We need a disc-type tool magazine for our small vertical machining centre, one that stores 24 BT40 tools and also changes the tool in the spindle. Our customers are job shops that cut short runs with many tools, and slow changes are what they complain about. Moving on by one place should take no more than 1 s. The change itself should take no more than 2 s, not counting the spindle's own clamping. The spindle takes tools of up to 7 kg, with their centre of gravity up to 150 mm in front of the gauge line. Every place must take a 70 mm cutter, and all the tools together weigh up to 120 kg, perhaps mostly on one side. A shank with its pull stud is about 100 mm long, and it has to come fully clear.

The unit hangs beside the column on our bracket: six M16 in two upright rows 70 mm apart, at 130 mm pitch, and two 16 mm keys. We finish the bracket last, so you can choose where the change happens. Parked and empty, stay within 900 mm wide, 600 deep and 950 high, and under 300 kg. You get 220 V three-phase at 60 Hz, 24 V DC and air at 5 to 7 bar. There will be chips and coolant mist. No tool may fall if the power or the air fails, and a broken pot must come out without taking the magazine down. The machine's own enclosure does the guarding.

We plan 400 a year and want to build each for about 5,000 dollars. We machine and assemble in house, and have the usual suppliers: foundries, forges, moulders, sheet-metal and press shops, gear cutters, heat treaters and platers.

The designer's answer:

**Storing tools level, handing them over upright**

The spindle is vertical, so a tool must reach it pointing down. If the disc lies flat, the pots can hang that way all the time and need no tilting. But 24 cutters of 70 mm need room. I take 80 mm pitch, which is a pot circle of 613 mm, and over the cutters a flat disc then takes 683 mm of depth. I have 600. So the disc stands upright, the tools lie level, and only the lowest pot tilts through 90°.

The spindle could fetch its tool straight from the pot. It would then have to put the old tool away, wait for the disc and come back. Twelve steps at 0.7 s are already 8.4 s. A double-ended arm swaps both tools at once, and the next tool can be found while the machine cuts. The arm measures 628 mm over its hooks, so it parks across the width, because it would overrun the depth. From there it swings 65° to grip.

Each pot hangs on a 10 mm pin, with a roller 35 mm in front of the pin and 35 mm nearer the disc's axis. At the bottom station the roller stands in a fork, which an air cylinder pushes down 71 mm. A 7 kg tool with its centre 243 mm in front of the pin makes 69 N × 0.243 m = 16.8 N m, or 480 N at the fork. A 63 mm cylinder with two 16 mm rods pulls 2,715 mm² × 0.5 MPa = 1,357 N at 5 bar, 2.8 times as much. A collar on its tail rod ends the stroke, so the cylinder's force stays out of the pot and its seat.

Away from the fork, a heel on the pot's back slides on a greased rail. Just beside the fork the heel carries about 210 N on 190 mm², or 1.1 MPa. On the rail's end ramps less of it bears, so the peak pressure and the nylon's wear there have to be worked out.

**Moving on one place and standing still**

A servo would index the disc neatly, but a servo and drive for each of the two motions is hard to fit into 5,000 dollars. I use brake motors on contactors and let the mechanism find the position. A Geneva wheel of 24 slots is driven by two rollers at 25 mm radius. At rest both rollers sit in their slots, and the driver may stop anywhere within 7.5° of its mark without moving the disc.

The motor turns at 1,720 rpm through a 40:1 worm box, so the driver makes 43 rpm and a half turn takes 0.70 s. With one roller it would need a whole turn, 1.40 s, and miss the target.

The worst filling is twelve 7 kg tools on one side: 7.66 × 69 N × 0.3065 m = 162 N m on the disc. At mid-stroke the Geneva's ratio is 25/166.5, so the driver sees 24 N m. I rate the drive at 26 N m. Acceleration takes the peak to an estimated 36 N m, against 45 for the gearbox.

The disc is cast aluminium, to spare mass. It runs on six stud rollers round a hardened race on the body's hub. Acetal pads behind and strips in front hold it axially, shimmed to 0.1 mm of play.

**A swap that can't lose its order**

The arm grips, drops, turns, rises and lets go. Separate cylinders could do this, but five moves in 2 s leave 0.4 s each, with valves and end sensors included, and the speeds would drift between 5 and 7 bar. A move out of turn would wreck the spindle. So one camshaft makes one turn for each change, and the order is cut in steel.

A globoidal cam swings the arm by six rollers on a turret. A face cam drops it through a lever. The lever's arms are about 158 and 305 mm, so a 115 mm stroke needs only some 60 mm of rise in the cam. Driven directly, the groove would need a cam of at least 319 mm, even starting right at the shaft. With the lever it fits in 248 mm, inside the bevel ring that drives the camshaft.

The second motor runs through 8:1 and then 20:100 teeth, again to 43 rpm, so a turn takes 1.40 s. The motor pauses at 60° and 300° while the spindle unclamps and clamps, each time in the middle of a 16° dwell.

Each hook reaches 3 mm past the tool's centre, and a sprung finger closes the mouth. As the arm drops away from the housing's nose, a safety pin rises 8 mm behind the finger and locks it. The motor brakes close without current. The tilt valve keeps its state, and a check valve shuts the air in under the piston.

**What 400 a year asks of the pieces**

- *Pots.* At 9,600 a year they repay a mould. They are glass-filled PA6, ribbed between socket and barrel. The pivot and roller holes are cored small and reamed. Four ball plungers in an aluminium block hold the pull stud.
- *Body, cam housing and lid.* These are sand-cast grey iron, with draft, machining stock and bosses where units bolt on. A welded frame would need each boss cut, fitted and welded. With 300 kg of magazine and 120 kg of tools centred on the disc's axis, the column face sees 4,120 N × 0.31 m = 1,277 N m, and the worst one-sided filling adds 162. That is about 1.6 kN on each top M16, so the wall is sized for stiffness.
- *Shroud and rear cover.* They are 1.5 mm steel, laser-cut, rolled and welded. A moulding tool for a 734 mm shroud would not pay at this volume.
- *Cams and gears.* The cams are nitriding steel, and the bevel pair is 42CrMo4. All have milled flanks and are nitrided, which warps them less than a quench. This avoids special grinding and gear-lapping machines.
- *Arm.* It is milled from 7075 aluminium to keep its inertia low, with steel hooks where tools bear.

Motors, worm box, cylinder, valve, bearings, cam followers, chain, seals and sensors are bought. All sensors and coils plug into one distributor with its sockets facing down, away from chips and coolant. No cable crosses a moving joint.

**Putting it together**

The disc goes onto the body first, then the pots, the tilt unit and the index drive. The body's cables and air tubes are laid while its back is open. The cam box is built on the bench and set on two hollow dowels, one in a hole and one in a slot. Then come the arm, the terminal box, the oil and the covers. With the centre cover off, two screws release one pot's pin.

**Against the brief**

- 24 places for 70 mm cutters: met, with 10 mm between neighbours.
- One place in 1 s: 0.70 s at running speed; starting and braking are to be timed.
- Change in 2 s: 1.40 s of cam motion, with the pot lowered beforehand; the motor's three starts and stops are to be timed.
- 7 kg tools: met at the tilt cylinder. Two of them ask an estimated 170 N m peak of the camshaft and 60 N m in root mean square, against 105 N m rated and 240 peak; to be tested. The moulded pot isn't proved yet: its stress and creep under 16.8 N m must be calculated for damp PA6.
- 120 kg, one-sided: gravity alone takes 24 of the 26 N m at the driver, before any friction. Friction must be added before release: more than 26 N m in root mean square needs a larger motor, and a peak over 45 N m a larger worm box. To be tested hot.
- 100 mm shank clear: met, with a stroke of 115 mm. To save time the turn begins at 91 mm, but it has moved the tool only 0.8 mm sideways when the pull stud comes out.
- Envelope: met, at 791 × 508 × 832 mm parked. The arm drops 115 mm lower in use.
- Under 300 kg: 268 kg estimated, with oil; to be weighed.
- Bracket, supplies and pot exchange: met, by six M16 at 70 × 130 mm and two 16 mm keys, 220 V 60 Hz motors, 24 V coils and sensors, a cylinder strong enough at 5 bar, and pots that come out forwards.
- No falling tools: provided for, but the check valve's leakage and the ball plungers' hold are to be tested. If the valve leaks, the lowest pot sinks and needs a latch, which isn't in the model yet.
- Chips and mist: to be tested.
- 5,000 dollars: not costed; all pieces and units are to be priced before release. Contactor-driven motors, moulded pots, rolled covers and milled cams serve it.

The weak spots are my own trades. Milled cam and gear flanks will be noisier than ground or lapped ones. The cam box takes 8 litres of oil. Pads and strips wear, and the disc must then be shimmed again; the pads need replacing before 0.5 mm of wear, when the Geneva wheel touches its driver. The pots' heels have only 0.1 mm to the rail, so the wear at which they bind is still to be found. After a power cut in mid-change, someone has to wind the arm home with a spanner on the motor's square end. An open brake would let the arm drop with up to 14 kg of tools, so the brake has no release lever, and the motor cowl no slot for one. The spanner turns the shaft against the closed brake, which is slower and harder work: 8 N m on top of the arm's load, and 40 turns for a whole change.

design.py (build123d, millimetres) builds the pieces and their assembly, and ends with product, the parts list, where each made piece names the folder of its shop programs. Its other words: bodies: what moves as one, the first standing still; joins: how the copies of a body hold; joints: a tree, each at 0 in the pose drawn; stops: copies that meet at the end of a range; couples: gears, screws, belts and cables; followers: pushed along until they touch; springs: their two ends; order: each copy with the way it comes from, and how far; show: about six seconds of the product at work; stands: false if it is held, hung or bolted down; mounted: what a wall, door or bench holds; part_of: the larger machine; carries: the load of its use; yearly: how many are made in a year; spec: the ratings, loads, sizes and flows of such a product; drives: what moves each axis; tools: tool points with their payload; unit: two parts of one bought reducer or screw; harnesses: wires and cables with their ends, holds and runs, cut to length; fills: oil, gas, sand, potting or vacuum in a vessel, not drawn. Part 1 of 7:

FILE: design.py
"""Disc tool magazine for 24 BT40 holders, with tilting pots and a cam-driven swap arm."""

import functools
import math

from build123d import *


def sin(angle):
    return math.sin(math.radians(angle))


def cos(angle):
    return math.cos(math.radians(angle))


def tan(angle):
    return math.tan(math.radians(angle))


def polar(radius, angle, about=(0, 0)):
    return about[0] + radius * cos(angle), about[1] + radius * sin(angle)


# ---- Sizes. Magazine frame: x to the right, y from the pot mouths to the rear, z up from the disc's axis.
AXIS_Z = 407.5  # the disc's axis over the lowest point, the arm's clamp screw
EDGE_BREAK, IRON_BREAK, IRON_ROUND = 0.3, 0.5, 2  # chamfers on cut edges, and the radius of cast ones, where a hand may touch

# Covers
SHEET = 1.5
SHROUD_R = 367
SHROUD_FRONT, SHROUD_BACK = -22, 205
LIP_R = 348
GAP_ANGLE, NOTCH_ANGLE, NOTCH_Y = 11, 18, 66  # half angles of the bottom gap, and where it widens
COVER_R = SHROUD_R + SHEET
COVER_FRONT, COVER_BACK = 187, 445
COVER_FROM, COVER_TO = -55.5, 108
SKIRT_Z, SKIRT_BEND, SKIRT_CORNER, GUSSET_X = -343, 3, 5, 134
COVER_RIB_W = 14
MOTOR_NOTCH_Y, MOTOR_NOTCH_ANGLE = 207, 82.5  # also lets a DIN 580 M20 eye bolt turn
SEAM_Y, SEAM_HOLE = 192, 9
SEAM_ANGLES = range(-45, 226, 30)
WINDOW_T, WINDOW_Y, WINDOW_ANGLES = 2, (257, 399), (-34.5, 10)
WINDOW_SCREW_Y, WINDOW_SCREW_ANGLES = (264, 392), (-33.25, -12.25, 8.75)
OPENING_Y, OPENING_ANGLES, WINDOW_HOLE = (272, 384), (-32, 7.5), 6  # behind the window
CENTRE_R, CENTRE_T = 253, 5
COVER_SLEEVE = (6.2, 8, CENTRE_T + 0.2)  # takes the screw's load, and lets the plastic grow
STANDOFF_L, STANDOFF_FLATS, STANDOFF_STUD, STANDOFF_RELIEF, STANDOFF_TAP = 84, 13, 11, (6.2, 2.5), 13
STANDOFF_XZ = [(x, z) for x in (-70, 70) for z in (99, -178)]

# Pots: y along the socket from its mouth, z toward the disc's axis
POT_COUNT = 24
POT_STEP = 360 / POT_COUNT
POT_CIRCLE_R = 306.5
POT_R, POT_REAR_R, POT_L, BARREL_L, POT_WALL = 28.5, 30, 118, 70, 4
POT_CORE_Y, POT_CORE_R, POT_CORE_GAP, SOCKET_WALL = 3.5, 25.3, 1.5, 3  # the ring that is cored out round the socket
POT_RIBS, POT_RIB_T, MOULD_DRAFT, CORE_DRAFT = 8, 3, 0.6, 1
POT_RIB_ROOTS, POT_FLOOR_R, POT_RIB_RAMP, POT_MOUTH_R = (0.7, 2.2), 0.5, 4, 27.2  # the ribs' root radii grow with the ring, from its floor to their ends
GAUGE_D, TAPER, SOCKET_LEAD = 44.45, 7 / 24, 0.8  # BT40 socket
FLANGE_R, GROOVE_AT, DRIVE_KEY_W, DRIVE_KEY_R = 31.5, 16.6, 15.9, 23.2  # BT40 flange, V groove and drive slots
PIVOT_Y, PIVOT_OFF, PIVOT_D, PIVOT_BORE, PIVOT_L = 93, 49, 10, 10.1, 58
PIVOT_FLATS, PIVOT_FLAT_L, PIVOT_WASHER = 8.2, 11, (8.4, 23, 4)  # the pin's flat ends stand just proud of the disc, under DIN 6340 washers
PIVOT_R = POT_CIRCLE_R - PIVOT_OFF
POT_LEVER, POT_HUB_R = 35, 11  # the roller lies this far before and inside the pivot
ROLLER_Y, ROLLER_R = PIVOT_Y - POT_LEVER, PIVOT_R - POT_LEVER
ROLLER_D, ROLLER_W, ROLLER_BORE, ROLLER_LEAD = 26, 27, 8.2, 2
ROLLER_CROWN = 0.4  # a side: rounder than its path, so that it glides onto the fork's jaw and no edge lands
ROLLER_PIN_D, ROLLER_PIN_HOLE, ROLLER_PIN_L, ROLLER_PIN_GRIP, ROLLER_PIN_HEAD = 8, 8.1, 39, 36.5, (12, 2)
E_CLIP = (6, 12, 0.7)  # DIN 6799: groove, outside, thickness
CHEEKS_W, CHEEK_T, CHEEK_ROOT_R, LEVER_WEB_R = 36, 4.5, 1.5, 9
CHEEK_FRONT, CHEEK_KNEE, CHEEK_FOOT = ROLLER_Y + 5, PIVOT_OFF + 8, PIVOT_Y - 19  # the cheeks' front edge, which passes the tip of the fork's lower jaw
HEEL, HEEL_T, HEEL_R, HEEL_FLAT, HEEL_W, HEEL_RAMP = 2.5, 5, 34.5, 24, 36, 15  # the shoe on the pot's back that slides on the greased rail
TAB_W, TAB_TOP, TAB_Y, TAB_FOOT_Y, TAB_FOOT_Z = 23, 51.5, 3, 20, 29
TAG, TAG_T, TAG_CORNER = 21, 0.5, 1
POT_KEY_R, POT_KEY_T, POT_KEY_Y, POT_KEY_SCREW_Y, POT_KEY_HOLE, POT_KEY_CORNER = 28, 1.5, (-7, 29), (10, 23), 2.5, 2
POT_KEY_NOSE_W, POT_KEY_TAPER_Y = 13.5, (-5.5, -3)  # the narrow nose finds the drive slot, and the taper centres it
BLOCK_Y, BLOCK_L, BLOCK_D, STUD_BORE = 66, 34, 48, 17
STUD_MOUTH = (24, 7, 11)  # room for the collar of a BT40 pull stud: diameter, depth, end of the lead-in
PLUNGER_D, PLUNGER_L = 12, 22
BALL_Y, BALL_SEAT_R = 91, STUD_BORE / 2  # balls behind the knob of a BT40 pull stud; the plungers are screwed home against a mandrel in the bore
POT_KEY_SCREW_L, POT_KEY_PILOT, PLUNGER_HOLE = 5, (1.7, 4.3), (12.2, 13)  # drilled after moulding; the pilots end blind in the socket's wall

# Disc and its bearing
DISC_FRONT, DISC_BACK, DISC_BORE_R, DISC_R = 89, 111, 80, 273
DISC_WEB_Y, DISC_WEB_R, DISC_RING_Y, DISC_RING_R, SLOT_FLOOR_R, LUG_R = 99, 112, 73, 210, 231, 258.5  # each lug's screw stands in line with the two pin ends that it clamps
PIN_GROOVE_W, PIN_GROOVE_Y, LUG_RELIEF_D, PAD_TAP, DOG_SEAT = PIVOT_D + 0.04, PIVOT_Y + PIVOT_FLATS / 2, 9, 13.5, (14, 5.5)
RACE_R, RACE_FRONT, RACE_BACK, STUD_ROLLER_D = 85, DISC_BACK + 1, 124.5, 22
HUB_R = 78
RACE_D, RACE_BORE = 2 * RACE_R - 0.16, 2 * HUB_R - 0.08  # it goes on warm, and the hub spreads it to 0.09 of play between the rollers
PAD_R, WEAR_T, WEAR_DEPTH = 125, 6, 1.5
WEAR_SINK = 13.44 + 2 * WEAR_DEPTH  # an ISO 10642 M6 head lies that deep under the face
END_PLAY, PLATE_SHIM = 0.1, (10.1, 16, 0.5)  # DIN 988, under the cylinder plate: picked to leave no more play, and thinned as pads and strips wear
PAD_D, STRIP_L, STRIP_W, STRIP_SCREW_X, STRIP_GREASE_X = 25, 100, 24, 27, -42
CRANK_R, GENEVA_ROLLER_D, GENEVA_T, GENEVA_INSIDE_R, GENEVA_R = 25, 16, 13, 147, 199
GENEVA_BACK = DISC_BACK + GENEVA_T
GENEVA_SCREW_R, GENEVA_SINK, GENEVA_TAP, GENEVA_PIN_D = 175, (12, 6.5), 15.5, 6
GENEVA_DWELL = POT_STEP / 2  # within this angle of the driver's rest, its two rollers lock one tooth between them
DRIVER_R = CRANK_R / sin(GENEVA_DWELL)
DRIVER_ANGLE = 45
DRIVER_X, DRIVER_Z = polar(DRIVER_R, DRIVER_ANGLE)
HOME_XZ = (60, 150)

# Body
RAIL_Y, WEB_FRONT, WEB_BACK = POT_L + HEEL + 0.1, 128, 138
RIM_R, RIM_WALL = SHROUD_R - SHEET, 9  # the open shroud is drawn onto it by its screws
IRON_STOCK, CAST_FILLET, SPOT_FACE = 4, 3, 6  # a spot face is so much wider than its boss
HUB_WALL, HUB_BACK, HUB_HOLE = 11, 156, 70
RAIL_R, THRUST_R, DRIVER_HOLE = (324, 341), (PAD_R - 13, PAD_R + 13), 80
RAIL_LEAD, RAIL_RAMP = 2, (20, 30, 5)  # depth of the ramps at the two ends of the rail, and what the cutter sweeps there
POCKET_W, POCKET_TOP, POCKET_BACK, POCKET_WALL, BODY_FOOT = 68, -224, 182, 12, -345
POST_XZ = [(x, z) for x in (-48, 48) for z in (-42, 42)]
COLUMN_X, COLUMN_H, COLUMN_T, COLUMN_BACK, COLUMN_Y, COLUMN_KEY = -310, 382, 21, 328, 272, (16, 10, 50)
COLUMN_SINK = 2.5  # the countersinks that break the screw holes' edges in the wall's drafted back
PADS_FROM = SHROUD_BACK + 7  # the column face and the lifting boss are machined behind this
EYE_X, EYE_Y, EYE_Z, EYE_H, EYE_BACK = -28, 238, 355, 32, 262
SEAT_Z, SEAT_H, SEAT_W, SEAT_TONGUE, SEAT_GROOVE, SEAT_FOOT = -325, 20, 62, 52, 5, 6
VALVE_X, VALVE_Y, VALVE_Z = -232, 146, 150
GREASE_Y, GREASE_BOSS, GREASE_TAP, GREASE_WAY = (GENEVA_BACK + 1.5, 144), 18, 8, 3
GREASE_XZ = [polar(DRIVER_R, 153), polar(PAD_R, 145), *[polar(RAIL_R[1] - 4, angle) for angle in (220, 320)]]  # Geneva slots, thrust ring, both halves of the rail
BOX_DOWEL, REDUCER_DOWEL, DOWEL_GRIP = (13, 16, 20), (9, 12, 12), 0.02  # hollow, round two screws of each unit: bore, outside, length
DOWEL_FLOAT = 1  # of each unit's second seat, along the line between its dowels

# Tilt unit
PLATE_T, PLATE_X, PLATE_Z, PLATE_HOLE = 12, 82, (-190, 165), 30
PLATE_BACK = DISC_FRONT - END_PLAY - WEAR_T
PLATE_FRONT = PLATE_BACK - PLATE_T
STRIP_Z = 128
CYLINDER_W, CYLINDER_BORE, CYLINDER_L, CYLINDER_Z = 75, 63, 155, -163
CYLINDER_Y = PLATE_FRONT - CYLINDER_W / 2
FORK_PLAY_UNDER, FORK_PLAY_OVER = 0.05, 1  # room for the rollers that pass through the raised fork
FORK_SHIM = (8.1, 14, 0.5)  # DIN 988, picked so that, with the piston on its cap, the lower jaw carries a pot level with the rail
TILT_STROKE, CYLINDER_STROKE = 2 * POT_LEVER + FORK_PLAY_OVER, 75  # the stop collar ends the stroke as the pot meets its seat, and takes the cylinder's force
TAIL_ROD_D, TAIL_SHOULDER, TAIL_THREAD, TAIL_PITCH, TAIL_THREAD_L = 20, CYLINDER_L + CYLINDER_STROKE + 5, 16, 1.5, 32  # ISO 15552 rod end
STOP_COLLAR_FLATS, STOP_COLLAR_L, STOP_COLLAR_SKIRT, STOP_NUT = 30, 28, (20.5, 13), (TAIL_THREAD, 24, 8)
FORK_Z, FORK_JAW = (FORK_PLAY_OVER - FORK_PLAY_UNDER) / 2 - ROLLER_R, (ROLLER_D + FORK_PLAY_OVER + FORK_PLAY_UNDER) / 2
AIR_TUBE, PILOT_TUBE, BANJO_H = 8, 4, 42
ROD_X, FORK_TOP = 19, -183
ROD_END = FORK_TOP + FORK_SHIM[2]
FORK_FRONT, FORK_W, FORK_BAR, FORK_BAR_T, FORK_LEAD = 18, 22, 39, 14, 2
FORK_THROAT, FORK_THROAT_R = PIVOT_Y - POT_LEVER / cos(45) - ROLLER_D / 2 - 1, 8.5
FORK_BAR_W, FORK_FOOT, FORK_KNEE, FORK_TIP, FORK_COVER_W = 21, -ROLLER_R - 27, 45, ROLLER_Y + 3, 70
SENSOR_GAP, UP_SENSOR_YZ, DOWN_SENSOR_YZ = 0.9, (41, -61), (12, -131)
TILT_VANE, VANE_LEAD = 12, 1  # a vane's edge passes its sensor's axis so far before the stroke ends
SENSOR_SHEET, TILT_BRACKET_X = 3, 51
TILT_FLAG_X = FORK_BAR + SENSOR_SHEET

# Index drive: worm box 040 with an IEC 63 B14 brake motor
REDUCER_Y, REDUCER_SIDE, WORM_OFF, WORM_FLANGE, WORM_RATIO = 210, 36.5, 40, 70, 40
REDUCER_PLATE_T, REDUCER_SPIGOT, INDEX_BRACKET_X = 12, 60, 46
REDUCER_PLATE = (-50, 50), (-74, 96)
REDUCER_PLATE_XZ = [(x, z) for x in (-38, 38) for z in (-64, 86)]
DRIVER_FRONT, DRIVER_L, DRIVER_T, DRIVER_BORE, DRIVER_KEYWAY = GENEVA_BACK + 0.5, 45, 16, 18, (6, 11.8)
DRIVER_D, DRIVER_HUB_D, FLANGE_SCREW_R = 68, 40, 37.5
CRANK_PIN_SHANK = 8  # the plain part of a CF6 stud, which sits in a reamed hole
REDUCER_COLLAR, REDUCER_END, REDUCER_KEY_Y, KEY_6 = (24, 42), 82, 63, (6, 6, 32)  # the size's keyed double shaft, with DIN 6885 keys
BRAKE_FLAG_W, COUNT_FLAG_W, FLAG_HUB_R = 14, 8, 16  # the first cuts the motor 14 degrees before rest, the second proves the dwell
FLAG_T, FLAG_R, FLAG_BORE, FLAG_SPACER_D, FLAG_SPACER_L = 4, 28, DRIVER_BORE + 0.2, 28, 9
FLAG_Y, FLAG_STEP = REDUCER_COLLAR[1] + FLAG_SPACER_L, FLAG_T + 2 * FLAG_SPACER_L  # from the reducer's middle
FLAG_KEYWAY, FLAG_WASHER, FLAG_END = (6.2, 12), (6.6, 22, 2), FLAG_Y + FLAG_STEP + FLAG_T + FLAG_SPACER_L
MOTOR_RPM, INDEX_MOTOR_R, INDEX_STATOR, INDEX_MOTOR_L = 1720, 61, (42, 140), 230

# Arm: z from its top face
ARM_R, GRIP_ANGLE, LIFT = 260, 65, 115
ARM_X, ARM_Y = polar(ARM_R, GRIP_ANGLE, (0, PIVOT_Y + PIVOT_OFF))
GAUGE_Z = -PIVOT_R - PIVOT_Y  # the lowered pot's mouth
ARM_DROP = 5
ARM_TOP = GAUGE_Z - ARM_DROP
ARM_W, ARM_T, ARM_END = 100, 28, 220
ARM_SEAT_D, ARM_SEAT_L = 35, 26.5
ARM_SHIM = (ARM_SEAT_D + 0.1, 45, 0.5)  # DIN 988, picked to set the grippers' height
OUTPUT_SHOULDER = ARM_TOP + ARM_SHIM[2]
TAPER_RING_W, TAPER_RING_SLOPE, TAPER_RING_GRIP = 7, 0.3, 0.02  # a side, as tightened
GRIPPER_T, TONGUE_X, TONGUE_Y, TONGUE_T, TONGUE_END = 23, 160, -8, 12, ARM_END + 0.5
GRIPPER_SCREW_XY = [(x, y) for x in (172, 200) for y in (-40, -19)]
GRIPPER_PIN_XY = [(186, -40), (186, -19)]
KEY_SEAT_Z, KEY_SEAT_W, KEY_SCREW_Y = -11, 28, -41  # key and screw pass 2 under the drive key of a BT40 spindle
M5_SINK, M5_HEAD_UNDER = 11.6, 0.2  # for an ISO 10642 M5 head
HOOK_TIP = (34, 3)  # from the holder's axis: the hook reaches past its centre line
HOOK_R, RIDGE_R, RIDGE_Z, RIDGE_ROOT = FLANGE_R + 0.2, 27.2, ARM_DROP - GROOVE_AT, 10.1  # for the BT40 flange and its V groove
SAFETY_XY, SAFETY_RISE = (44, -16), 8
FINGER_ANGLE, FINGER_Z, FINGER_TRAVEL = 12, -14, 10
FINGER_SEAT, FINGER_SHANK, STOP_AT, FINGER_MOUTH = 30, 85, 143, 164  # along the finger from the safety pin
FINGER_BORES = [(20, 92), (19.5, FINGER_MOUTH - FINGER_SEAT), (14, FINGER_MOUTH - 3)]  # guide, spring room and tail: diameter, depth
FINGER_HEAD, FINGER_T, FINGER_TAIL_FLAT, FINGER_STOP_FLAT = FINGER_MOUTH + FINGER_TRAVEL + 1, 20, (2.5, 17), 7.9
FINGER_TAIL, FINGER_TAIL_D, FINGER_GUIDE_D, FINGER_W = 14.5, 13.8, FINGER_T - 0.08, 34
FINGER_GROOVES = (100, 120)  # hold grease
FINGER_BEVELS = [(FINGER_W / 2, 183.5), (4.5, 196), (1, 196), (-FINGER_W / 2, 185)]  # a flange keeps the finger 1 off its stop, and its tail 0.4 off the safety pin
STOP_PLATE_W, STOP_PLATE_T, STOP_TAP, RING_SEAT, GRIPPER_SCREW_SINK, KEY_T = 16, 6, 11.5, (40, 17), 8.5, 6
STOP_ENDS = STOP_AT - STOP_PLATE_W / 2, STOP_AT + STOP_PLATE_W / 2
SAFETY_PIN_D, SAFETY_COLLAR, SAFETY_BUSH_D = 7.96, (-34, -22), 12
SAFETY_ROOM, SAFETY_ROOM_DEPTH, SAFETY_SPRING_ROOM, SAFETY_SPRING_SEAT = 26.2, 6 + SAFETY_RISE, 13, 8
SPRING_COVER_D, SPRING_COVER_H = 42, 23
COVER_THREAD, COVER_PITCH, COVER_SPIGOT, COVER_TAP, COVER_RELIEF = 32, 1, 6.8, 8.5, (30.6, 1.6)
FINGER_SPRING = (2.2, 19, 12, 79, FINGER_SHANK - FINGER_SEAT)  # wire, outside, active coils, free and fitted length
SAFETY_SPRING = (1, 12, 7, 38, 21)
SAFETY_SPRING_TOP = SAFETY_COLLAR[0] + SAFETY_SPRING_SEAT
SAFETY_SPRING_FOOT = SAFETY_SPRING_TOP - SAFETY_SPRING[4]

# Cam box: x and z from the camshaft, y from the output shaft
CENTRES = 140
CAM_X, CAM_Z = ARM_X - CENTRES, -100
ROOM_X, ROOM_Z, ROOM_CORNER = (-190, 198), (-190, 160), 18
BOX_WALL, BOX_RIM, BOX_FRONT, BOX_BACK, BOX_TOP, BOX_FOOT = 12, 22, -103, 70, 186, -212
LID_FRONT = BOX_FRONT - BOX_WALL
EAR_T, EAR_SPOT, LID_SKIN, LID_FIELD, LID_DOWEL_D = 25, 26, 1.5, 4, 8  # the lid's cast skin stands over its spot faces
BOX_FLOOR, BOX_SIDE, CAP_BOSS = BOX_BACK - BOX_WALL, ROOM_X[1] + BOX_WALL + 3, (132, 8)
BORE_LEAD, PORT_L, PAD_STOCK = 1, 30, 5.5
CAP_RING_Z, CARTRIDGE_RING_Z, NOSE_RING_Z, SIGNAL_RING_Z = -6, BOX_TOP - 8, 8, -6  # the O-rings on the spigots
RELIEF_W, RELIEF = 2.5, 0.6  # grooves before ground shoulders, and how much smaller they are
UNDERCUT_R = 0.5  # depth and corners of such grooves in quenched steel
ROOT_R = 0.5  # other inside corners of hardened pieces
EAR_XZ = [(x, z) for x in (-236, 244) for z in (-65, 145)]
LID_SCREW_XZ = [*[(x, z) for x in (-160, -75, 75, 168) for z in (-201, 171)], *[(x, z) for x in (-201, 209) for z in (-105, 65)]]
LID_DOWEL_XZ, LID_DOWEL_HOLE = [(-201, -150), (209, 110)], LID_DOWEL_D + 0.02  # the lid slips onto its dowels by a hole and a slot
CAM_R, CAM_W, CAM_SEAT_D, THROAT_R, CAM_RECESS = 112, 68, 45, 38.5, (34, 68, 22)  # recess: hub, rim, depth
CAM_JOURNAL, CAM_KEY_L, CAM_KEYWAY, CAM_KEY_SEAT = 40.02, 110, (14, CAM_SEAT_D / 2 + 3.8), 5.5  # DIN 6885
TURRET_ROLLER_D, TURRET_FLAT, TURRET_ROLLER_R = 20, 35.5, (38, 52)
TRACK_PLAY = 0.05  # a side, of a roller in its groove
CROSSOVER = GRIP_ANGLE - 60  # within this angle of the globoidal cam's middle, a turret roller changes from one flank to the other
SWING_LAW = [(8, 52, GRIP_ANGLE), (122, 238, 180), (308, 352, -GRIP_ANGLE)]  # cam angle from, to; travel
LIFT_LAW = [(68, 148, LIFT), (212, 292, -LIFT)]
CAM_STOPS = (0, 60, 300)  # home, unclamp and clamp, each in the middle of a dwell of 16 degrees
OIL_Z = -30  # both cams, the lever, the chain and the camshaft's bearings dip
FACE_CAM_R, FACE_CAM_Y, FACE_CAM_HUB, GROOVE_DEPTH, FACE_ROLLER_D = 124, -54, -83, 13.5, 22
FACE_CAM_RECESS = (CAM_RECESS[0], FACE_CAM_R - 10, 7)
LEVER_XZ, LEVER_L, LEVER_Y, LEVER_T = (-158, -74), 305, -52, 16
LEVER_HUB_R, LEVER_TIP_R, LEVER_THRUST_T, LEVER_PLAY = 30, 14, 4, 0.03
LEVER_SHIM = ARM_SHIM  # picked to leave that play, so that the thrust bearings keep the lever square
LEVER_ROLLER, LEVER_EDGE = (158, 12), 11  # along and above the lever; the edge over it
LEVER_BORE, LEVER_JOURNAL, LEVER_SEAT_D, LEVER_SEAT_L, LEVER_SEAT_Y = 41.96, 34.98, 25, 14, BOX_FLOOR - 10
COLLAR_Z, COLLAR_H, COLLAR_R, COLLAR_BORE, TIP_ROLLER_D = -47.5, 40, 35.5, 35, 24
COLLAR_GROOVE = (44, TIP_ROLLER_D / 2 + TRACK_PLAY, 1.5)  # diameter, half width, corner radius
SPLINE, SPLINE_PLAY, SPLINE_RUN_OUT, TURRET_SPLINE_Z = (28, 32, 7), 0.015, 8, (-16, 44)  # ISO 14, six splines, ground and lapped as a pair
SPLINE_TIP, SPLINE_ROOT = 31.8, 26.8  # across the tips and the flat roots of the shaft's milled splines
OUTPUT_D, OUTPUT_TOP, COLLAR_TOP, CLAMP_TAP = 39.96, LIFT + 40, COLLAR_Z + COLLAR_H / 2, 24
LOCK_NUTS = {35: (1.5, 52, 8), 55: (2, 75, 11)}  # KM7 and KM11: pitch, outside, height
TAB_WASHERS = {35: (44, 57, 1.25, 6), 55: (67, 81, 1.5, 8)}  # MB7 and MB11: ring, over the teeth, thickness, tab
MODULE, PINION_TEETH, RING_TEETH, TOOTH_W, BACKLASH = 3, 20, 100, 24, 0.2
DEDENDUM = 1.25 * MODULE
RING_BACK, RING_SCREW_R, RING_FLANGE_R = -82, 137, 147
RING_SHIM = (2 * FACE_CAM_R + 1, 2 * RING_FLANGE_R, 0.5)  # picked to set the backlash, once the cap nuts have centred the cam
RING_SEAT_Y = RING_BACK - RING_SHIM[2]
FACE_CAM_SPIGOT = (2 * FACE_CAM_R - 0.04, RING_SEAT_Y)  # diameter and shoulder of the bevel ring's seat
RING_FLANGE_T, RING_TAP, PINION_BORE, PINION_HUB_R, PINION_KEYWAY = 9.5, 12, 22, 22, (6, 13.8)
MOTOR_SHOULDER, MOTOR_SHAFT_END, PINION_WASHER = (28, -15), -59, (9, 28, 3)  # from the gear motor's flange
PINION_SHIM = (PINION_BORE + 0.1, 30, 1)  # DIN 988, picked to set the mesh
PINION_TOP = BOX_TOP + MOTOR_SHOULDER[1] - PINION_SHIM[2]
MOTOR_Y, MOTOR_R, MOTOR_L, MOTOR_SCREW_R, MOTOR_RATIO = -31, 69, 323, 62, 8
MOTOR_STATOR = (100, 215)
CAP_D, CAP_OFFSET, CAP_SCREW_R, CAP_BEARING = 90, 0.5, 56, 13
CAM_BEARING, CAM_SHOULDER_D = (40, 68, 19), 54  # 32008: bore, outside, width
CAP_L, CAP_NUT_Z, CAP_NUT_RECESS = 30, -4, (59, 8)
CAP_T, CAP_THREAD, CAP_PITCH, CAP_THREAD_L, CAP_SLOT = 10, 72, 1.5, 15, (9, 12)  # slot: width, half angle
TURRET_D, TURRET_BEARING_D, TURRET_BEARING_W = TURRET_BEARING = (55, 90, 23)  # 32011
TURRET_JOURNAL, TURRET_BEARING_SEAT = TURRET_D + 0.02, TURRET_BEARING_D - 0.02
TURRET_HEAD_D, TURRET_NECK_D, ROLLER_STUD, CARTRIDGE_BORE, CARTRIDGE_SEAT_L = 74, 64, (10, 15), 81, 22
TURRET_BEARING_Z, CARTRIDGE_D, CARTRIDGE_TOP, CARTRIDGE_SCREW_R = (98, 165), 108, 204, 61
TURRET_NUT_Z, TURRET_CAP_T = TURRET_BEARING_Z[1] + TURRET_BEARING_W, 4
NOSE_H, NOSE_SCREW_R, NOSE_BUSH_L, NOSE_SPIGOT, NOSE_GRIP, NOSE_SINK_D = CAM_Z + BOX_FOOT - GAUGE_Z, 35, 40, 56, 13, 11
NOSE_D, NOSE_FLANGE, NOSE_BUSH, NOSE_SEAL = 88, (108, 8), (40, 46), (40, 52, 8)
ROD_SEAL, ROD_SEAL_GROOVE, ROD_SEAL_Z = (40, 50, 7), 7.5, NOSE_SEAL[2] + 4 - NOSE_H  # it holds the oil; the seal under it wipes the shaft
NOSE_TOP = COLLAR_Z - COLLAR_H / 2 - LIFT - 0.5 - BOX_FOOT  # stops the collar just past its stroke
CHAIN_PITCH, CHAIN_LINKS, SPROCKET_TEETH, CHAIN_Y = 6.35, 92, 32, -44
SPROCKET_R = CHAIN_PITCH / 2 / sin(180 / SPROCKET_TEETH)
CAM_SPROCKET_HUB, SPROCKET_T = 58, 2.8
CHAIN_SLACK, CHAIN_PLATE_R = 1, 3  # what a new chain is longer than its straight path; half the height of its plates
CHAIN_SPAN, CHAIN_ANGLE = ((CHAIN_LINKS - SPROCKET_TEETH) * CHAIN_PITCH - CHAIN_SLACK) / 2, 141
SIGNAL_XZ = polar(CHAIN_SPAN, CHAIN_ANGLE)
TENSIONER_R, TENSIONER_W, TENSIONER_ARM = 15, 8, 35
TENSIONER_PIVOT, TENSIONER_SWING = (146, 52), 18.5  # along and beside the chain's centres; swung on to 80 degrees, it takes up 2.5% of the chain
SIGNAL_FLANGE, SIGNAL_WHEEL_R, SIGNAL_WHEEL_W, GRIP_WHEEL_W, SIGNAL_SCREW_R, SIGNAL_COVER_D, SIGNAL_COVER_T = 6, 28, 12, 16, 37, 86, 3
SIGNAL_SHAFT_D, SIGNAL_FLAT, SIGNAL_SPIGOT, SIGNAL_COVER_H, SIGNAL_ROOM, SIGNAL_SINK = 15, 6.5, 46, 32, 62, 5
SIGNAL_FLANGE_SCREW_R, TIMING_ANGLE, TIMING_SLOT = 32, 90, (32, 7)  # with the arm at home, the wheels' set screws face down, behind two slots in the cover
SIGNAL_BEARING_D, SIGNAL_BEARING_W, SIGNAL_SEAL, SIGNAL_HUB = 35, 11, (SIGNAL_SHAFT_D, 30, 7), 14  # 6202
SIGNAL_SHAFT_Z, SIGNAL_FLAT_END = (CHAIN_Y - BOX_BACK - SPROCKET_T / 2, SIGNAL_FLANGE + SIGNAL_WHEEL_W + GRIP_WHEEL_W), CHAIN_Y - BOX_BACK + 12
WHEEL_HUB, WHEEL_ROOT_R, LOBE_W, LOBE_FILLET = (21, 1.5), 24, 6.5, 3.2  # a sensor is on while a lobe stands before it, so a broken lead proves nothing
BRAKE_LOBE, PROOF_LOBE = 24, 12  # degrees: the first cuts the motor before each stop, the second lies wholly inside its dwell
BRAKE_ROW = (SIGNAL_WHEEL_W - LOBE_W, BRAKE_LOBE, -117, CAM_STOPS)  # height on its wheel, lobe, angle of its sensor, cam angles
HOME_ROW = (WHEEL_HUB[1], PROOF_LOBE, -93, CAM_STOPS[:1])
GRIP_ROW = (GRIP_WHEEL_W - LOBE_W, PROOF_LOBE, -8, CAM_STOPS[1:])

# Terminal box
TERMINAL_X, TERMINAL_Y, TERMINAL_Z = -203, 285, 322
TERMINAL_W, TERMINAL_L, TERMINAL_H, TERMINAL_FLOOR = 110, 140, 60, 6
TERMINAL_LID_H, TERMINAL_BRIM, TERMINAL_CORNER, LID_SINK, LID_TAP = 24, 6, 9, 9, 12
TERMINAL_WALL, TERMINAL_POST, TERMINAL_SEAT, ALLOY_STOCK = 4, 12.5, (35, 61.5), 1.5
GASKET_T, GASKET_GAP, GASKET_STOP_D, GASKET_HOLE = 1.5, 1.2, 8, 8.4  # four lands round the screws set its squeeze
PHASES = ["U1", "V1", "W1", "U2", "V2", "W2"]  # index motor, cam motor
SIGNALS = ["coil down", "coil up", "disc brake", "count", "pot up", "pot down", "disc home", "arm home", "grip", "arm brake"]  # in the order of the distributor's ports
CONTROL_NETS = [*SIGNALS, "+24V", "0V"]
POWER_PINS, SIGNAL_PINS = [*range(1, len(PHASES) + 1), "PE"], range(1, len(CONTROL_NETS) + 1)
TERMINAL_NAMES, TERMINAL_PITCH, END_PLATE_T, END_STOP_W, TERMINAL_RAIL_L = PHASES + CONTROL_NETS, 5.2, 2, 6, 122
WIRE_MOUTH, WIRE_CAGE, WIRE_END, WIRE_Z = 23.8, 19, 10, 30  # where a wire enters a terminal, where its ferrule enters the clamp, and where it ends
CLAMP_SCREW_X = 14
CONNECTOR_X, CONNECTOR_PIN_R, CONNECTOR_THREAD_L, GLAND_THREAD_L, GLAND_H = 19, 5, 7, 8, 25
GLAND_XY = [(36, -36), (36, 0), (-36, 36)]  # index motor, cam motor, trunk
BRACKET_Y, BRACKET_Z, BRACKET_T = 208, 262, 6
EARTH_BAR_X, EARTH_BAR_Y, EARTH_BAR_T, EARTH_STUD_X, GLAND_ROOM = (20, 34), (-60, 40), 2, 28, 18

# Wiring
MOTOR_CABLE_D, TRUNK_D, M12_LEAD_D, M8_LEAD_D, COIL_LEAD_D = 7, 8, 4.3, 3.5, 4.6
LOOM_Z, LOOM_Y = 16, 163  # the height at which tubes and leads pass the hub, and the face of their bosses
LOOM_CLIP_AT = [(-110, LOOM_Z, 90), (-180, 32, 135)]  # x, z and turn
P_CLIP_D, P_CLIP_W, P_CLIP_BAND, P_CLIP_REACH = 16, 12, 1.4, 16  # the reach is from the bundle to the screw
BUSHING_X, BUSHING_BORE, BUSHING_FLANGE = 30, 25, (34, 2)  # tubes and leads pass the cylinder plate on either side of the stop collar
TIE_MOUNT_W, TIE_MOUNT_H, TIE_MOUNT_FLOOR, TIE_MOUNT_REACH = 10, 5.5, 1.5, 10  # the reach is from the screw to the bridge
RIB_TIE_X, BOX_TIE_XZ = (85, -100), (-80, 172)
PLATE_TIES = [(63, 6, -120), (BUSHING_X, 62, 0), (-70, -65, 0)]  # x, z and turn: for the tilt sensors' leads, the home sensor's, and the lower tube
TIE_SLOT, TIE_BAR_W, TIE_BAR_END = (7, 3.5), 20, 12  # a bar ends so far past its last tie
TAIL_TIE_Z, INDEX_TIE_XZ = (105, 190), (20, -64)  # on the terminal bracket; from the reducer's axis
LEAD_BRACKET_X, LEAD_BRACKET_Y, LEAD_TIE_Y, LEAD_TIE_Z = -173, -72, (42, -18), 290  # from the camshaft, under the distributor
LEAD_SCREW_X, LEAD_SCREW_Y = (-127, -105), -47
DISTRIBUTOR_SIZE, DISTRIBUTOR_Y, DISTRIBUTOR_BOOT, DISTRIBUTOR_SINK = (30, 134, 20), 290, (13, 8), 5
PORT_X, PORT_Y, PORT_PITCH, PORT_H = 8, -53, 22, 2
COIL_Y, COIL_TOP, COIL_PLUG, COIL_OUTLET_YZ = 62, 21.5, (21, 28, 25), (26, 16)
MOTOR_BOX_W, MOTOR_BOX_H, MOTOR_BOX_WALL, MOTOR_BOX_AT, MOTOR_LID_T, MOTOR_GLAND_Z = 76, 36, 4, 50, 3, 19
MOTOR_BOARD_T, MOTOR_STUD_PITCH, MOTOR_STUD_Y, MOTOR_LINK_T = 8, 15, -6, 4

WASHER_T, WASHER_M5_T = 1.6, 1
LOCK_WASHERS = {4: (4.3, 7, 0.5), 5: (5.3, 9, 0.6), 6: (6.4, 10, 0.7)}  # bore, outside, thickness when flat
PITCH = {4: 0.7, 5: 0.8, 6: 1, 8: 1.25, 10: 1.5, 12: 1.75, 16: 2, 20: 2.5}

# ---- Places
RIGHT, LEFT, BACK, FRONT, UP, DOWN = (1, 0, 0), (-1, 0, 0), (0, 1, 0), (0, -1, 0), (0, 0, 1), (0, 0, -1)
LOW, HIGH = (Align.CENTER, Align.CENTER, Align.MIN), (Align.CENTER, Align.CENTER, Align.MAX)
CUT = Mode.SUBTRACT


def at(x, y, z, way=UP):
    """A place whose z axis points along way."""
    return Location(Plane((x, y, z), x_dir=UP if abs(way[0]) == 1 else RIGHT, z_dir=way))


def on_drum(radius, angle, y):
    """A place on a drum about y, looking outward; the angle runs from +x toward +z."""
    return Rot(0, 90 - angle, 0) * Pos(0, y, radius)


def circle_of(radius, count, start=0, z=0):
    return [Rot(0, 0, start + 360 * k / count) * Pos(radius, 0, z) for k in range(count)]


def within(frames, places):
    frames, places = [p if isinstance(p, list) else [p] for p in (frames, places)]
    return [frame * place for frame in frames for place in places]


def raised(places, height):
    return within(places, Pos(0, 0, height))


def cam_travel(law, angle):
    """Travel at a cam angle; each move is a modified sine."""
    turns, angle = divmod(angle, 360)
    total = 0
    for start, end, travel in law:
        t = min(max((angle - start) / (end - start), 0), 1)
        wave = 2 - 9 / 4 * sin(60 + 240 * t) if 1 / 8 < t < 7 / 8 else 4 * (t > 0.5) - sin(720 * t) / 4
        total += travel * (turns + (math.pi * t + wave) / (4 + math.pi))
    return total


def lever_angle(drop):
    return math.degrees(math.asin((COLLAR_Z - drop - LEVER_XZ[1]) / LEVER_L))


def geneva_angle(crank):
    """The disc's turn while the driver makes its first half turn from rest."""
    crank = min(max(crank, GENEVA_DWELL), 180 - GENEVA_DWELL)
    return POT_STEP / 2 - math.degrees(math.atan2(CRANK_R * cos(crank), DRIVER_R - CRANK_R * sin(crank)))


MAGAZINE = Pos(0, 0, AXIS_Z)
HERE = Pos(0, 0, 0)
FLIP = Rot(180, 0, 0)
STATIONS = [Rot(0, -POT_STEP * k, 0) for k in range(POT_COUNT)]
POTS = within(STATIONS, Pos(0, 0, -POT_CIRCLE_R))
POT_PIVOT = at(CHEEKS_W / 2, PIVOT_Y, PIVOT_OFF, RIGHT)
POT_ROLLER = at(CHEEKS_W / 2, ROLLER_Y, PIVOT_OFF + POT_LEVER, RIGHT)
PLUNGERS = [on_drum(BALL_SEAT_R, 45 + 90 * k, BALL_Y) for k in range(4)]
PLUNGER_HOLES = raised(PLUNGERS, POT_REAR_R + 4 - BALL_SEAT_R)
BLOCK_HOLES = within(circle_of(0, 4, 45), at(BLOCK_D / 2, 0, BALL_Y - BLOCK_Y, RIGHT))
POT_KEY = on_drum(POT_KEY_R, 90 - GRIP_ANGLE, 0)
POT_KEY_SCREWS = [Pos(0, y, 0) for y in POT_KEY_SCREW_Y]
POT_KEY_PILOTS = within(raised(POT_KEY, -POT_KEY_T), POT_KEY_SCREWS)
LUGS = within(STATIONS, Rot(0, -POT_STEP / 2, 0) * at(0, DISC_FRONT, -LUG_R, FRONT))
STUD_ROLLERS = within(at(0, DISC_BACK, 0, BACK), circle_of(RACE_R + STUD_ROLLER_D / 2, 6))
PADS = within(at(0, DISC_BACK, 0, BACK), circle_of(PAD_R, 6, 30))
GENEVA_SCREWS = within(at(0, GENEVA_BACK, 0, BACK), circle_of(GENEVA_SCREW_R, 8))
GENEVA_PINS = within(at(0, GENEVA_BACK, 0, BACK), circle_of(GENEVA_SCREW_R, 2, POT_STEP))
HOME_DOG = at(HOME_XZ[0], DISC_FRONT + DOG_SEAT[1], HOME_XZ[1], FRONT)
SEAM_SCREWS = [on_drum(COVER_R if a < COVER_TO else SHROUD_R, a, SEAM_Y) for a in SEAM_ANGLES]
WINDOW_SCREWS = [on_drum(COVER_R + WINDOW_T, a, y) for a in WINDOW_SCREW_ANGLES for y in WINDOW_SCREW_Y]
STANDOFFS = [at(x, PLATE_FRONT, z, FRONT) for x, z in STANDOFF_XZ]
PLATE_SCREWS = [at(x, PLATE_FRONT, z, FRONT) for x, z in POST_XZ]
STRIPS = [at(0, PLATE_BACK, z, BACK) for z in (STRIP_Z, -STRIP_Z)]
STRIP_HOLES, STRIP_GREASE_HOLE = [Pos(hand * STRIP_SCREW_X, 0, 0) for hand in (-1, 1)], Pos(STRIP_GREASE_X, 0, 0)
SEAT_SCREWS = [at(x, POCKET_BACK - SEAT_FOOT, SEAT_Z, FRONT) for x in (-18, 18)]
EYE = Pos(EYE_X, EYE_Y, EYE_Z)
COLUMN_KEYS = [at(COLUMN_X + 5, COLUMN_Y, z, LEFT) for z in (-85, 85)]
COLUMN_HOLES = [at(COLUMN_X, COLUMN_Y + y, z, LEFT) for y in (-35, 35) for z in (-130, 0, 130)]
COLUMN_HOLE_ENDS = [place * FLIP for place in raised(COLUMN_HOLES[3:], IRON_BREAK - COLUMN_T - COLUMN_SINK)]  # of the rear row, which lies open
GREASE_NIPPLES = [at(x, GREASE_Y[1], z, BACK) for x, z in GREASE_XZ]
STRIP_NIPPLES = [at(STRIP_GREASE_X, PLATE_FRONT, STRIP_Z, FRONT), at(-PLATE_X, PLATE_FRONT + PLATE_T / 2, -STRIP_Z, LEFT)]  # the lower strip lies behind the cylinder
STRIP_WAY = (5, PLATE_X + STRIP_GREASE_X + GREASE_WAY)  # from the plate's edge: diameter, depth
RAIL_ENDS = [at(hand * POCKET_W / 2, RAIL_Y + RAIL_LEAD, -sum(RAIL_R) / 2, (-hand * sin(HEEL_RAMP), -cos(HEEL_RAMP), 0)) for hand in (1, -1)]
BODY_EARTH = at(-122, LOOM_Y, 290, BACK) * Rot(0, 0, 180)
LOOM_CLIPS = [at(x, LOOM_Y, z, BACK) * Rot(0, 0, turn) for x, z, turn in LOOM_CLIP_AT]
LOOM_CLIP_HOLES = within(LOOM_CLIPS, Pos(P_CLIP_REACH, 0, 0))
RIB_TIE_MOUNTS = [at(x, LOOM_Y, CAM_Z + EAR_XZ[3][1], BACK) * Rot(0, 0, 90) for x in RIB_TIE_X]
PLATE_TIE_MOUNTS = [at(x, PLATE_FRONT, z, FRONT) * Rot(0, 0, turn) for x, z, turn in PLATE_TIES]
BUSHINGS = [at(x, PLATE_FRONT, LOOM_Z, FRONT) for x in (-BUSHING_X, BUSHING_X)]  # tubes, leads

CYLINDER = Pos(0, CYLINDER_Y, CYLINDER_Z)
CYLINDER_SCREWS = [at(x, CYLINDER_W / 2 - 6, z, FRONT) for x in (-50, 50) for z in (11, CYLINDER_L - 11)]
CYLINDER_PORTS = [at(-CYLINDER_W / 2, -20, z, LEFT) for z in (14, CYLINDER_L - 14)]
CYLINDER_SWIVELS = (30, 45)  # the lower elbow looks toward its tie mount, the upper toward the bushing
PILOT_PORTS = [Rot(0, 0, 180 * k - swivel) * at(22, 0, BANJO_H - 7, RIGHT) for k, swivel in enumerate(CYLINDER_SWIVELS)]  # on the fittings in those two ports, facing each other
STOP_COLLAR = CYLINDER * Pos(0, 0, CYLINDER_L + TILT_STROKE)
FORK_SCREWS = [at(x, CYLINDER_Y, FORK_TOP - FORK_BAR_T, DOWN) for x in (-ROD_X, ROD_X)]
FORK_COVER_SCREWS = [at(0, FORK_FRONT - 2, FORK_TOP - z, FRONT) for z in (7, 19)]
TILT_FLAG_SCREWS = [at(TILT_FLAG_X, CYLINDER_Y + y, FORK_TOP - 7, RIGHT) for y in (-5, 5)]
FORK_COVER_TAPS, TILT_FLAG_TAPS = (raised(FORK_COVER_SCREWS, -2), 5, 9.5), (raised(TILT_FLAG_SCREWS, -SENSOR_SHEET), 5, 10.5)
TILT_SENSORS = [at(TILT_FLAG_X + SENSOR_GAP, y, z, RIGHT) for y, z in (UP_SENSOR_YZ, DOWN_SENSOR_YZ)]
TILT_BRACKET = Plane((TILT_BRACKET_X, PLATE_FRONT, (UP_SENSOR_YZ[1] + DOWN_SENSOR_YZ[1]) / 2), RIGHT, DOWN)
TILT_BRACKET_SCREWS = [at(71, PLATE_FRONT - 3, z, FRONT) for z in (-71, -121)]
HOME_HOLE = at(HOME_XZ[0], PLATE_FRONT, HOME_XZ[1], FRONT)
HOME_SENSOR = at(HOME_XZ[0], DISC_FRONT - 2.5 - SENSOR_GAP, HOME_XZ[1], FRONT)

PLATE_TAPS = {8: STANDOFFS + raised(within(CYLINDER, CYLINDER_SCREWS), -6), 6: [*within(STRIPS, STRIP_HOLES), *raised(TILT_BRACKET_SCREWS, -SENSOR_SHEET), STRIP_NIPPLES[0]], 4: PLATE_TIE_MOUNTS}

REDUCER = Pos(DRIVER_X, REDUCER_Y, DRIVER_Z)
REDUCER_FRONT_HOLES = within(at(0, -REDUCER_SIDE, 0, FRONT), circle_of(FLANGE_SCREW_R, 4, 45))
REDUCER_BACK_HOLES = within(at(0, REDUCER_SIDE, 0, BACK), circle_of(FLANGE_SCREW_R, 4, -45)[:2])
REDUCER_PLATE_SCREWS = [at(x, -REDUCER_SIDE, z, BACK) for x, z in REDUCER_PLATE_XZ]
REDUCER_DOWELS = raised(REDUCER_PLATE_SCREWS[::3], -REDUCER_PLATE_T)
INDEX_MOTOR = at(-WORM_FLANGE, 0, WORM_OFF, LEFT)
INDEX_MOTOR_HOLES = within(Rot(180, 0, 0), circle_of(FLANGE_SCREW_R, 4, 45))
INDEX_MOTOR_BOX = at(-INDEX_MOTOR_R - 1, 0, INDEX_STATOR[0] + MOTOR_BOX_AT, LEFT) * Rot(0, 0, -90)  # on its floor, with y toward its gland
DRIVER = at(DRIVER_X, DRIVER_FRONT, DRIVER_Z, FRONT) * Rot(0, 0, 90)
CRANK_PINS = circle_of(CRANK_R, 2, DRIVER_ANGLE)
DRIVER_SET_SCREW = at(19.5, 0, -30, RIGHT)
REDUCER_KEYS = [Pos(0, y, DRIVER_BORE / 2 - 3.5) * Rot(0, 0, 90) for y in (-REDUCER_KEY_Y, REDUCER_KEY_Y)]
INDEX_BRACKET = Plane((INDEX_BRACKET_X + SENSOR_SHEET, REDUCER_SIDE, 0), BACK, UP)
INDEX_SENSORS = [at(FLAG_R + SENSOR_GAP, FLAG_Y + FLAG_T / 2 + y, 0, RIGHT) for y in (0, FLAG_STEP)]

BOX = Pos(CAM_X, ARM_Y, CAM_Z)
OUTPUT = Pos(CENTRES, 0, 0)
EAR_SCREWS = [at(x, BOX_FRONT + EAR_T, z, BACK) for x, z in EAR_XZ]
BOX_DOWELS = raised(EAR_SCREWS[::3], -EAR_T)
LID_SCREWS = [at(x, LID_FRONT, z, FRONT) for x, z in LID_SCREW_XZ]
LID_DOWELS = [at(x, LID_FRONT, z, FRONT) for x, z in LID_DOWEL_XZ]
CAPS = [at(0, BOX_BACK, 0, BACK) * Rot(0, 0, 180), at(0, LID_FRONT, 0, FRONT)]
CAP_CENTRE = Pos(0, CAP_OFFSET, 0)
CAP_HOLES = within(CAP_CENTRE, circle_of(CAP_SCREW_R, 4, 45))
GEARMOTOR = Pos(0, MOTOR_Y, BOX_TOP)
GEARMOTOR_HOLES = circle_of(MOTOR_SCREW_R, 4, 45)
GEARMOTOR_BOX = at(-MOTOR_R - 1, 0, MOTOR_STATOR[0] + MOTOR_BOX_AT, LEFT) * Rot(0, 0, 90)
RING_TAPS = within(at(0, RING_BACK, 0, FRONT), circle_of(RING_SCREW_R, 8))
RING_SCREWS = raised(RING_TAPS, RING_SHIM[2] + RING_FLANGE_T)
CARTRIDGE_HOLES = circle_of(CARTRIDGE_SCREW_R, 6, 15)
TURRET_ROLLERS = [Rot(0, 0, 180 - 60 * k) * at(TURRET_FLAT, 0, 0, RIGHT) for k in range(6)]
TURRET_SET_SCREWS = within(Rot(180, 0, 0), circle_of(29, 6, 0, 15))
NOSE = OUTPUT * Pos(0, 0, BOX_FOOT)
NOSE_HOLES = within(Rot(180, 0, 0), circle_of(NOSE_SCREW_R, 4, 45))
LEVER_PIVOT = at(LEVER_XZ[0], 0, LEVER_XZ[1], BACK)
LEVER = at(LEVER_XZ[0], LEVER_Y, LEVER_XZ[1], FRONT) * Rot(0, 0, lever_angle(0))
CHAIN = at(0, CHAIN_Y, 0, FRONT)
TENSIONER = CHAIN * Rot(0, 0, CHAIN_ANGLE) * Pos(*TENSIONER_PIVOT, -TENSIONER_W / 2) * Rot(0, 0, TENSIONER_SWING)
TENSIONER_POST = TENSIONER * Pos(0, 0, -STANDOFF_L)
SIGNAL = at(SIGNAL_XZ[0], BOX_BACK, SIGNAL_XZ[1], BACK)
SIGNAL_HOLES, SIGNAL_FLANGE_HOLES = circle_of(SIGNAL_SCREW_R, 3, 45), circle_of(SIGNAL_FLANGE_SCREW_R, 3, 105)
SIGNAL_SPROCKET = Pos(0, 0, CHAIN_Y - BOX_BACK)
SIGNAL_WHEELS = [Pos(0, 0, SIGNAL_FLANGE + z) for z in (0, SIGNAL_WHEEL_W)]
SIGNAL_SENSORS = [SIGNAL_WHEELS[k] * Rot(0, 0, angle) * at(SIGNAL_WHEEL_R + 0.5, 0, z + LOBE_W / 2, RIGHT) for k, (z, _, angle, _) in ((1, HOME_ROW), (1, GRIP_ROW), (0, BRAKE_ROW))]
OIL_PLUGS = [at(-115, -10, BOX_TOP), at(-100, -10, BOX_FOOT, DOWN)]
SIGHT_GLASS = at(BOX_SIDE, -10, OIL_Z, RIGHT)
SIGHT_PAD = (BOX_SIDE, RIM_R), (-32, BOX_BACK), (OIL_Z - 45, OIL_Z + 45)
LIFTING_HOLES = [Pos(-115, 40, BOX_TOP), Pos(95, -85, BOX_TOP)]  # for DIN 580 M10 eye bolts
LEAD_BRACKET = Plane((LEAD_BRACKET_X, LEAD_BRACKET_Y, BOX_TOP), BACK, RIGHT)
LEAD_BRACKET_SCREWS = [Pos(x, LEAD_SCREW_Y, BOX_TOP + SENSOR_SHEET) for x in LEAD_SCREW_X]
LEAD_TIES = [*[Pos(LEAD_BRACKET_X, y, BOX_TOP + SENSOR_SHEET) for y in LEAD_TIE_Y], at(LEAD_BRACKET_X, LEAD_BRACKET_Y + SENSOR_SHEET, LEAD_TIE_Z, BACK)]
BOX_TIE_MOUNT = at(BOX_TIE_XZ[0], BOX_BACK, BOX_TIE_XZ[1], BACK) * Rot(0, 0, 90)
LEVER_SEATS = [at(LEVER_XZ[0], LEVER_SEAT_Y, LEVER_XZ[1], FRONT), at(LEVER_XZ[0], BOX_FRONT, LEVER_XZ[1], BACK)]
LEVER_STUDS = [Pos(*LEVER_ROLLER, 0), Pos(LEVER_L, 0, 0)]
LEVER_LOCKS = [LEVER_STUDS[0] * at(0, LEVER_EDGE, -LEVER_T / 2, BACK), LEVER_STUDS[1] * at(LEVER_EDGE, 0, -LEVER_T / 2, RIGHT)]
CAP_LOCK = at(CAP_SCREW_R + 9, -CAP_OFFSET, CAP_T / 2, RIGHT)
CAP_NUT_HOLES = circle_of(24, 2, 0, CAP_T - 1)
CAM_KEY = at(CAM_SEAT_D / 2, 0, -25.5, RIGHT)
SPROCKET_LOCK, WHEEL_LOCK = at(16, 0, 7, RIGHT), Rot(0, 0, TIMING_ANGLE) * at(WHEEL_ROOT_R, 0, 7, RIGHT)
TIMING_SLOTS = within(SIGNAL_WHEELS, WHEEL_LOCK * Pos(0, 0, SIGNAL_COVER_D / 2 - WHEEL_ROOT_R) * Rot(0, 0, 90))
BOX_SPOT_FACES = {"ears": (EAR_SCREWS, EAR_SPOT), "lever": (LEVER_SEATS[:1], 48), "tensioner": ([TENSIONER_POST], 32)}
BOX_BORES = {  # mouth, diameter, depth
    "lever": (LEVER_SEATS[0], LEVER_SEAT_D, LEVER_SEAT_L + 1),
    "cap": (CAPS[0] * CAP_CENTRE, CAP_D, 2 * BOX_WALL),
    "signal housing": (SIGNAL, SIGNAL_SPIGOT, BOX_WALL + 1),
    "motor": (GEARMOTOR, 80, 32),
    "cartridge": (OUTPUT * Pos(0, 0, BOX_TOP), CARTRIDGE_D, 50),
    "nose": (NOSE * Rot(180, 0, 0), NOSE_SPIGOT, 28),
}
BOX_TAPS = {  # mouths, thread, depth
    "lid": (raised(LID_SCREWS, -BOX_WALL), 8, 16),
    "tensioner": ([TENSIONER_POST], 8, 13),
    "cap": (within(CAPS[0], CAP_HOLES), 8, 13),
    "signal housing": (within(SIGNAL, SIGNAL_HOLES + SIGNAL_FLANGE_HOLES), 5, 8.3),
    "tie mount": ([BOX_TIE_MOUNT], 4, 10),
    "lead bracket": (raised(LEAD_BRACKET_SCREWS, -SENSOR_SHEET), 5, 10),
    "motor": (within(GEARMOTOR, GEARMOTOR_HOLES), 8, 16),
    "cartridge": (within(OUTPUT * Pos(0, 0, BOX_TOP), CARTRIDGE_HOLES), 6, 16),
    "lifting eyes": (LIFTING_HOLES, 10, 19),
    "nose": (within(NOSE, NOSE_HOLES), 6, 14),
}
BOX_PORTS = {"filler": (OIL_PLUGS[0], 20, 1.5), "drain": (OIL_PLUGS[1], 20, 1.5), "sight glass": (SIGHT_GLASS, 26.44, 1.814)}  # M20 x 1.5 and G3/4
LID_SPOT_FACES = {"screws": (LID_SCREWS, 18), "cap": ([CAPS[1] * CAP_CENTRE], CAP_BOSS[0] + 2)}
LID_BORES = {"lever": (LEVER_SEATS[1], LEVER_SEAT_D, LEVER_SEAT_L), "cap": (CAPS[1] * CAP_CENTRE, CAP_D, 2 * BOX_WALL)}
LID_TAPS = {"cap": (within(CAPS[1], CAP_HOLES), 8, 13)}

ARM = Pos(ARM_X, ARM_Y, ARM_TOP)
ARM_ENDS = [Rot(0, 0, 0), Rot(0, 0, 180)]
FINGER = Pos(*SAFETY_XY, 0) * Rot(0, 0, FINGER_ANGLE)
FINGERS = within(ARM_ENDS, FINGER)
GRIPPER_SCREWS = [at(x, y, GRIPPER_SCREW_SINK - ARM_T, DOWN) for x, y in GRIPPER_SCREW_XY]
STOP_SCREWS = [at(STOP_AT, y, -ARM_T, DOWN) for y in (-17, 17)]
FINGER_MOUTHS = within(FINGERS, at(FINGER_MOUTH, 0, FINGER_Z, RIGHT))
COVER_MOUTHS = within(FINGERS, at(0, 0, -ARM_T, DOWN))
COVER_PIN_HOLES = within(at(0, 0, -SPRING_COVER_H, DOWN), circle_of(14, 2))

VALVE = at(VALVE_X, VALVE_Y, VALVE_Z, BACK)
VALVE_SCREWS = [Pos(x, y, 22) for x, y in ((11, 26), (11, -26))]
VALVE_PORTS = [at(17.5, -11.25, 11, RIGHT), at(17.5, 11.25, 11, RIGHT), at(-17.5, 0, 11, LEFT)]
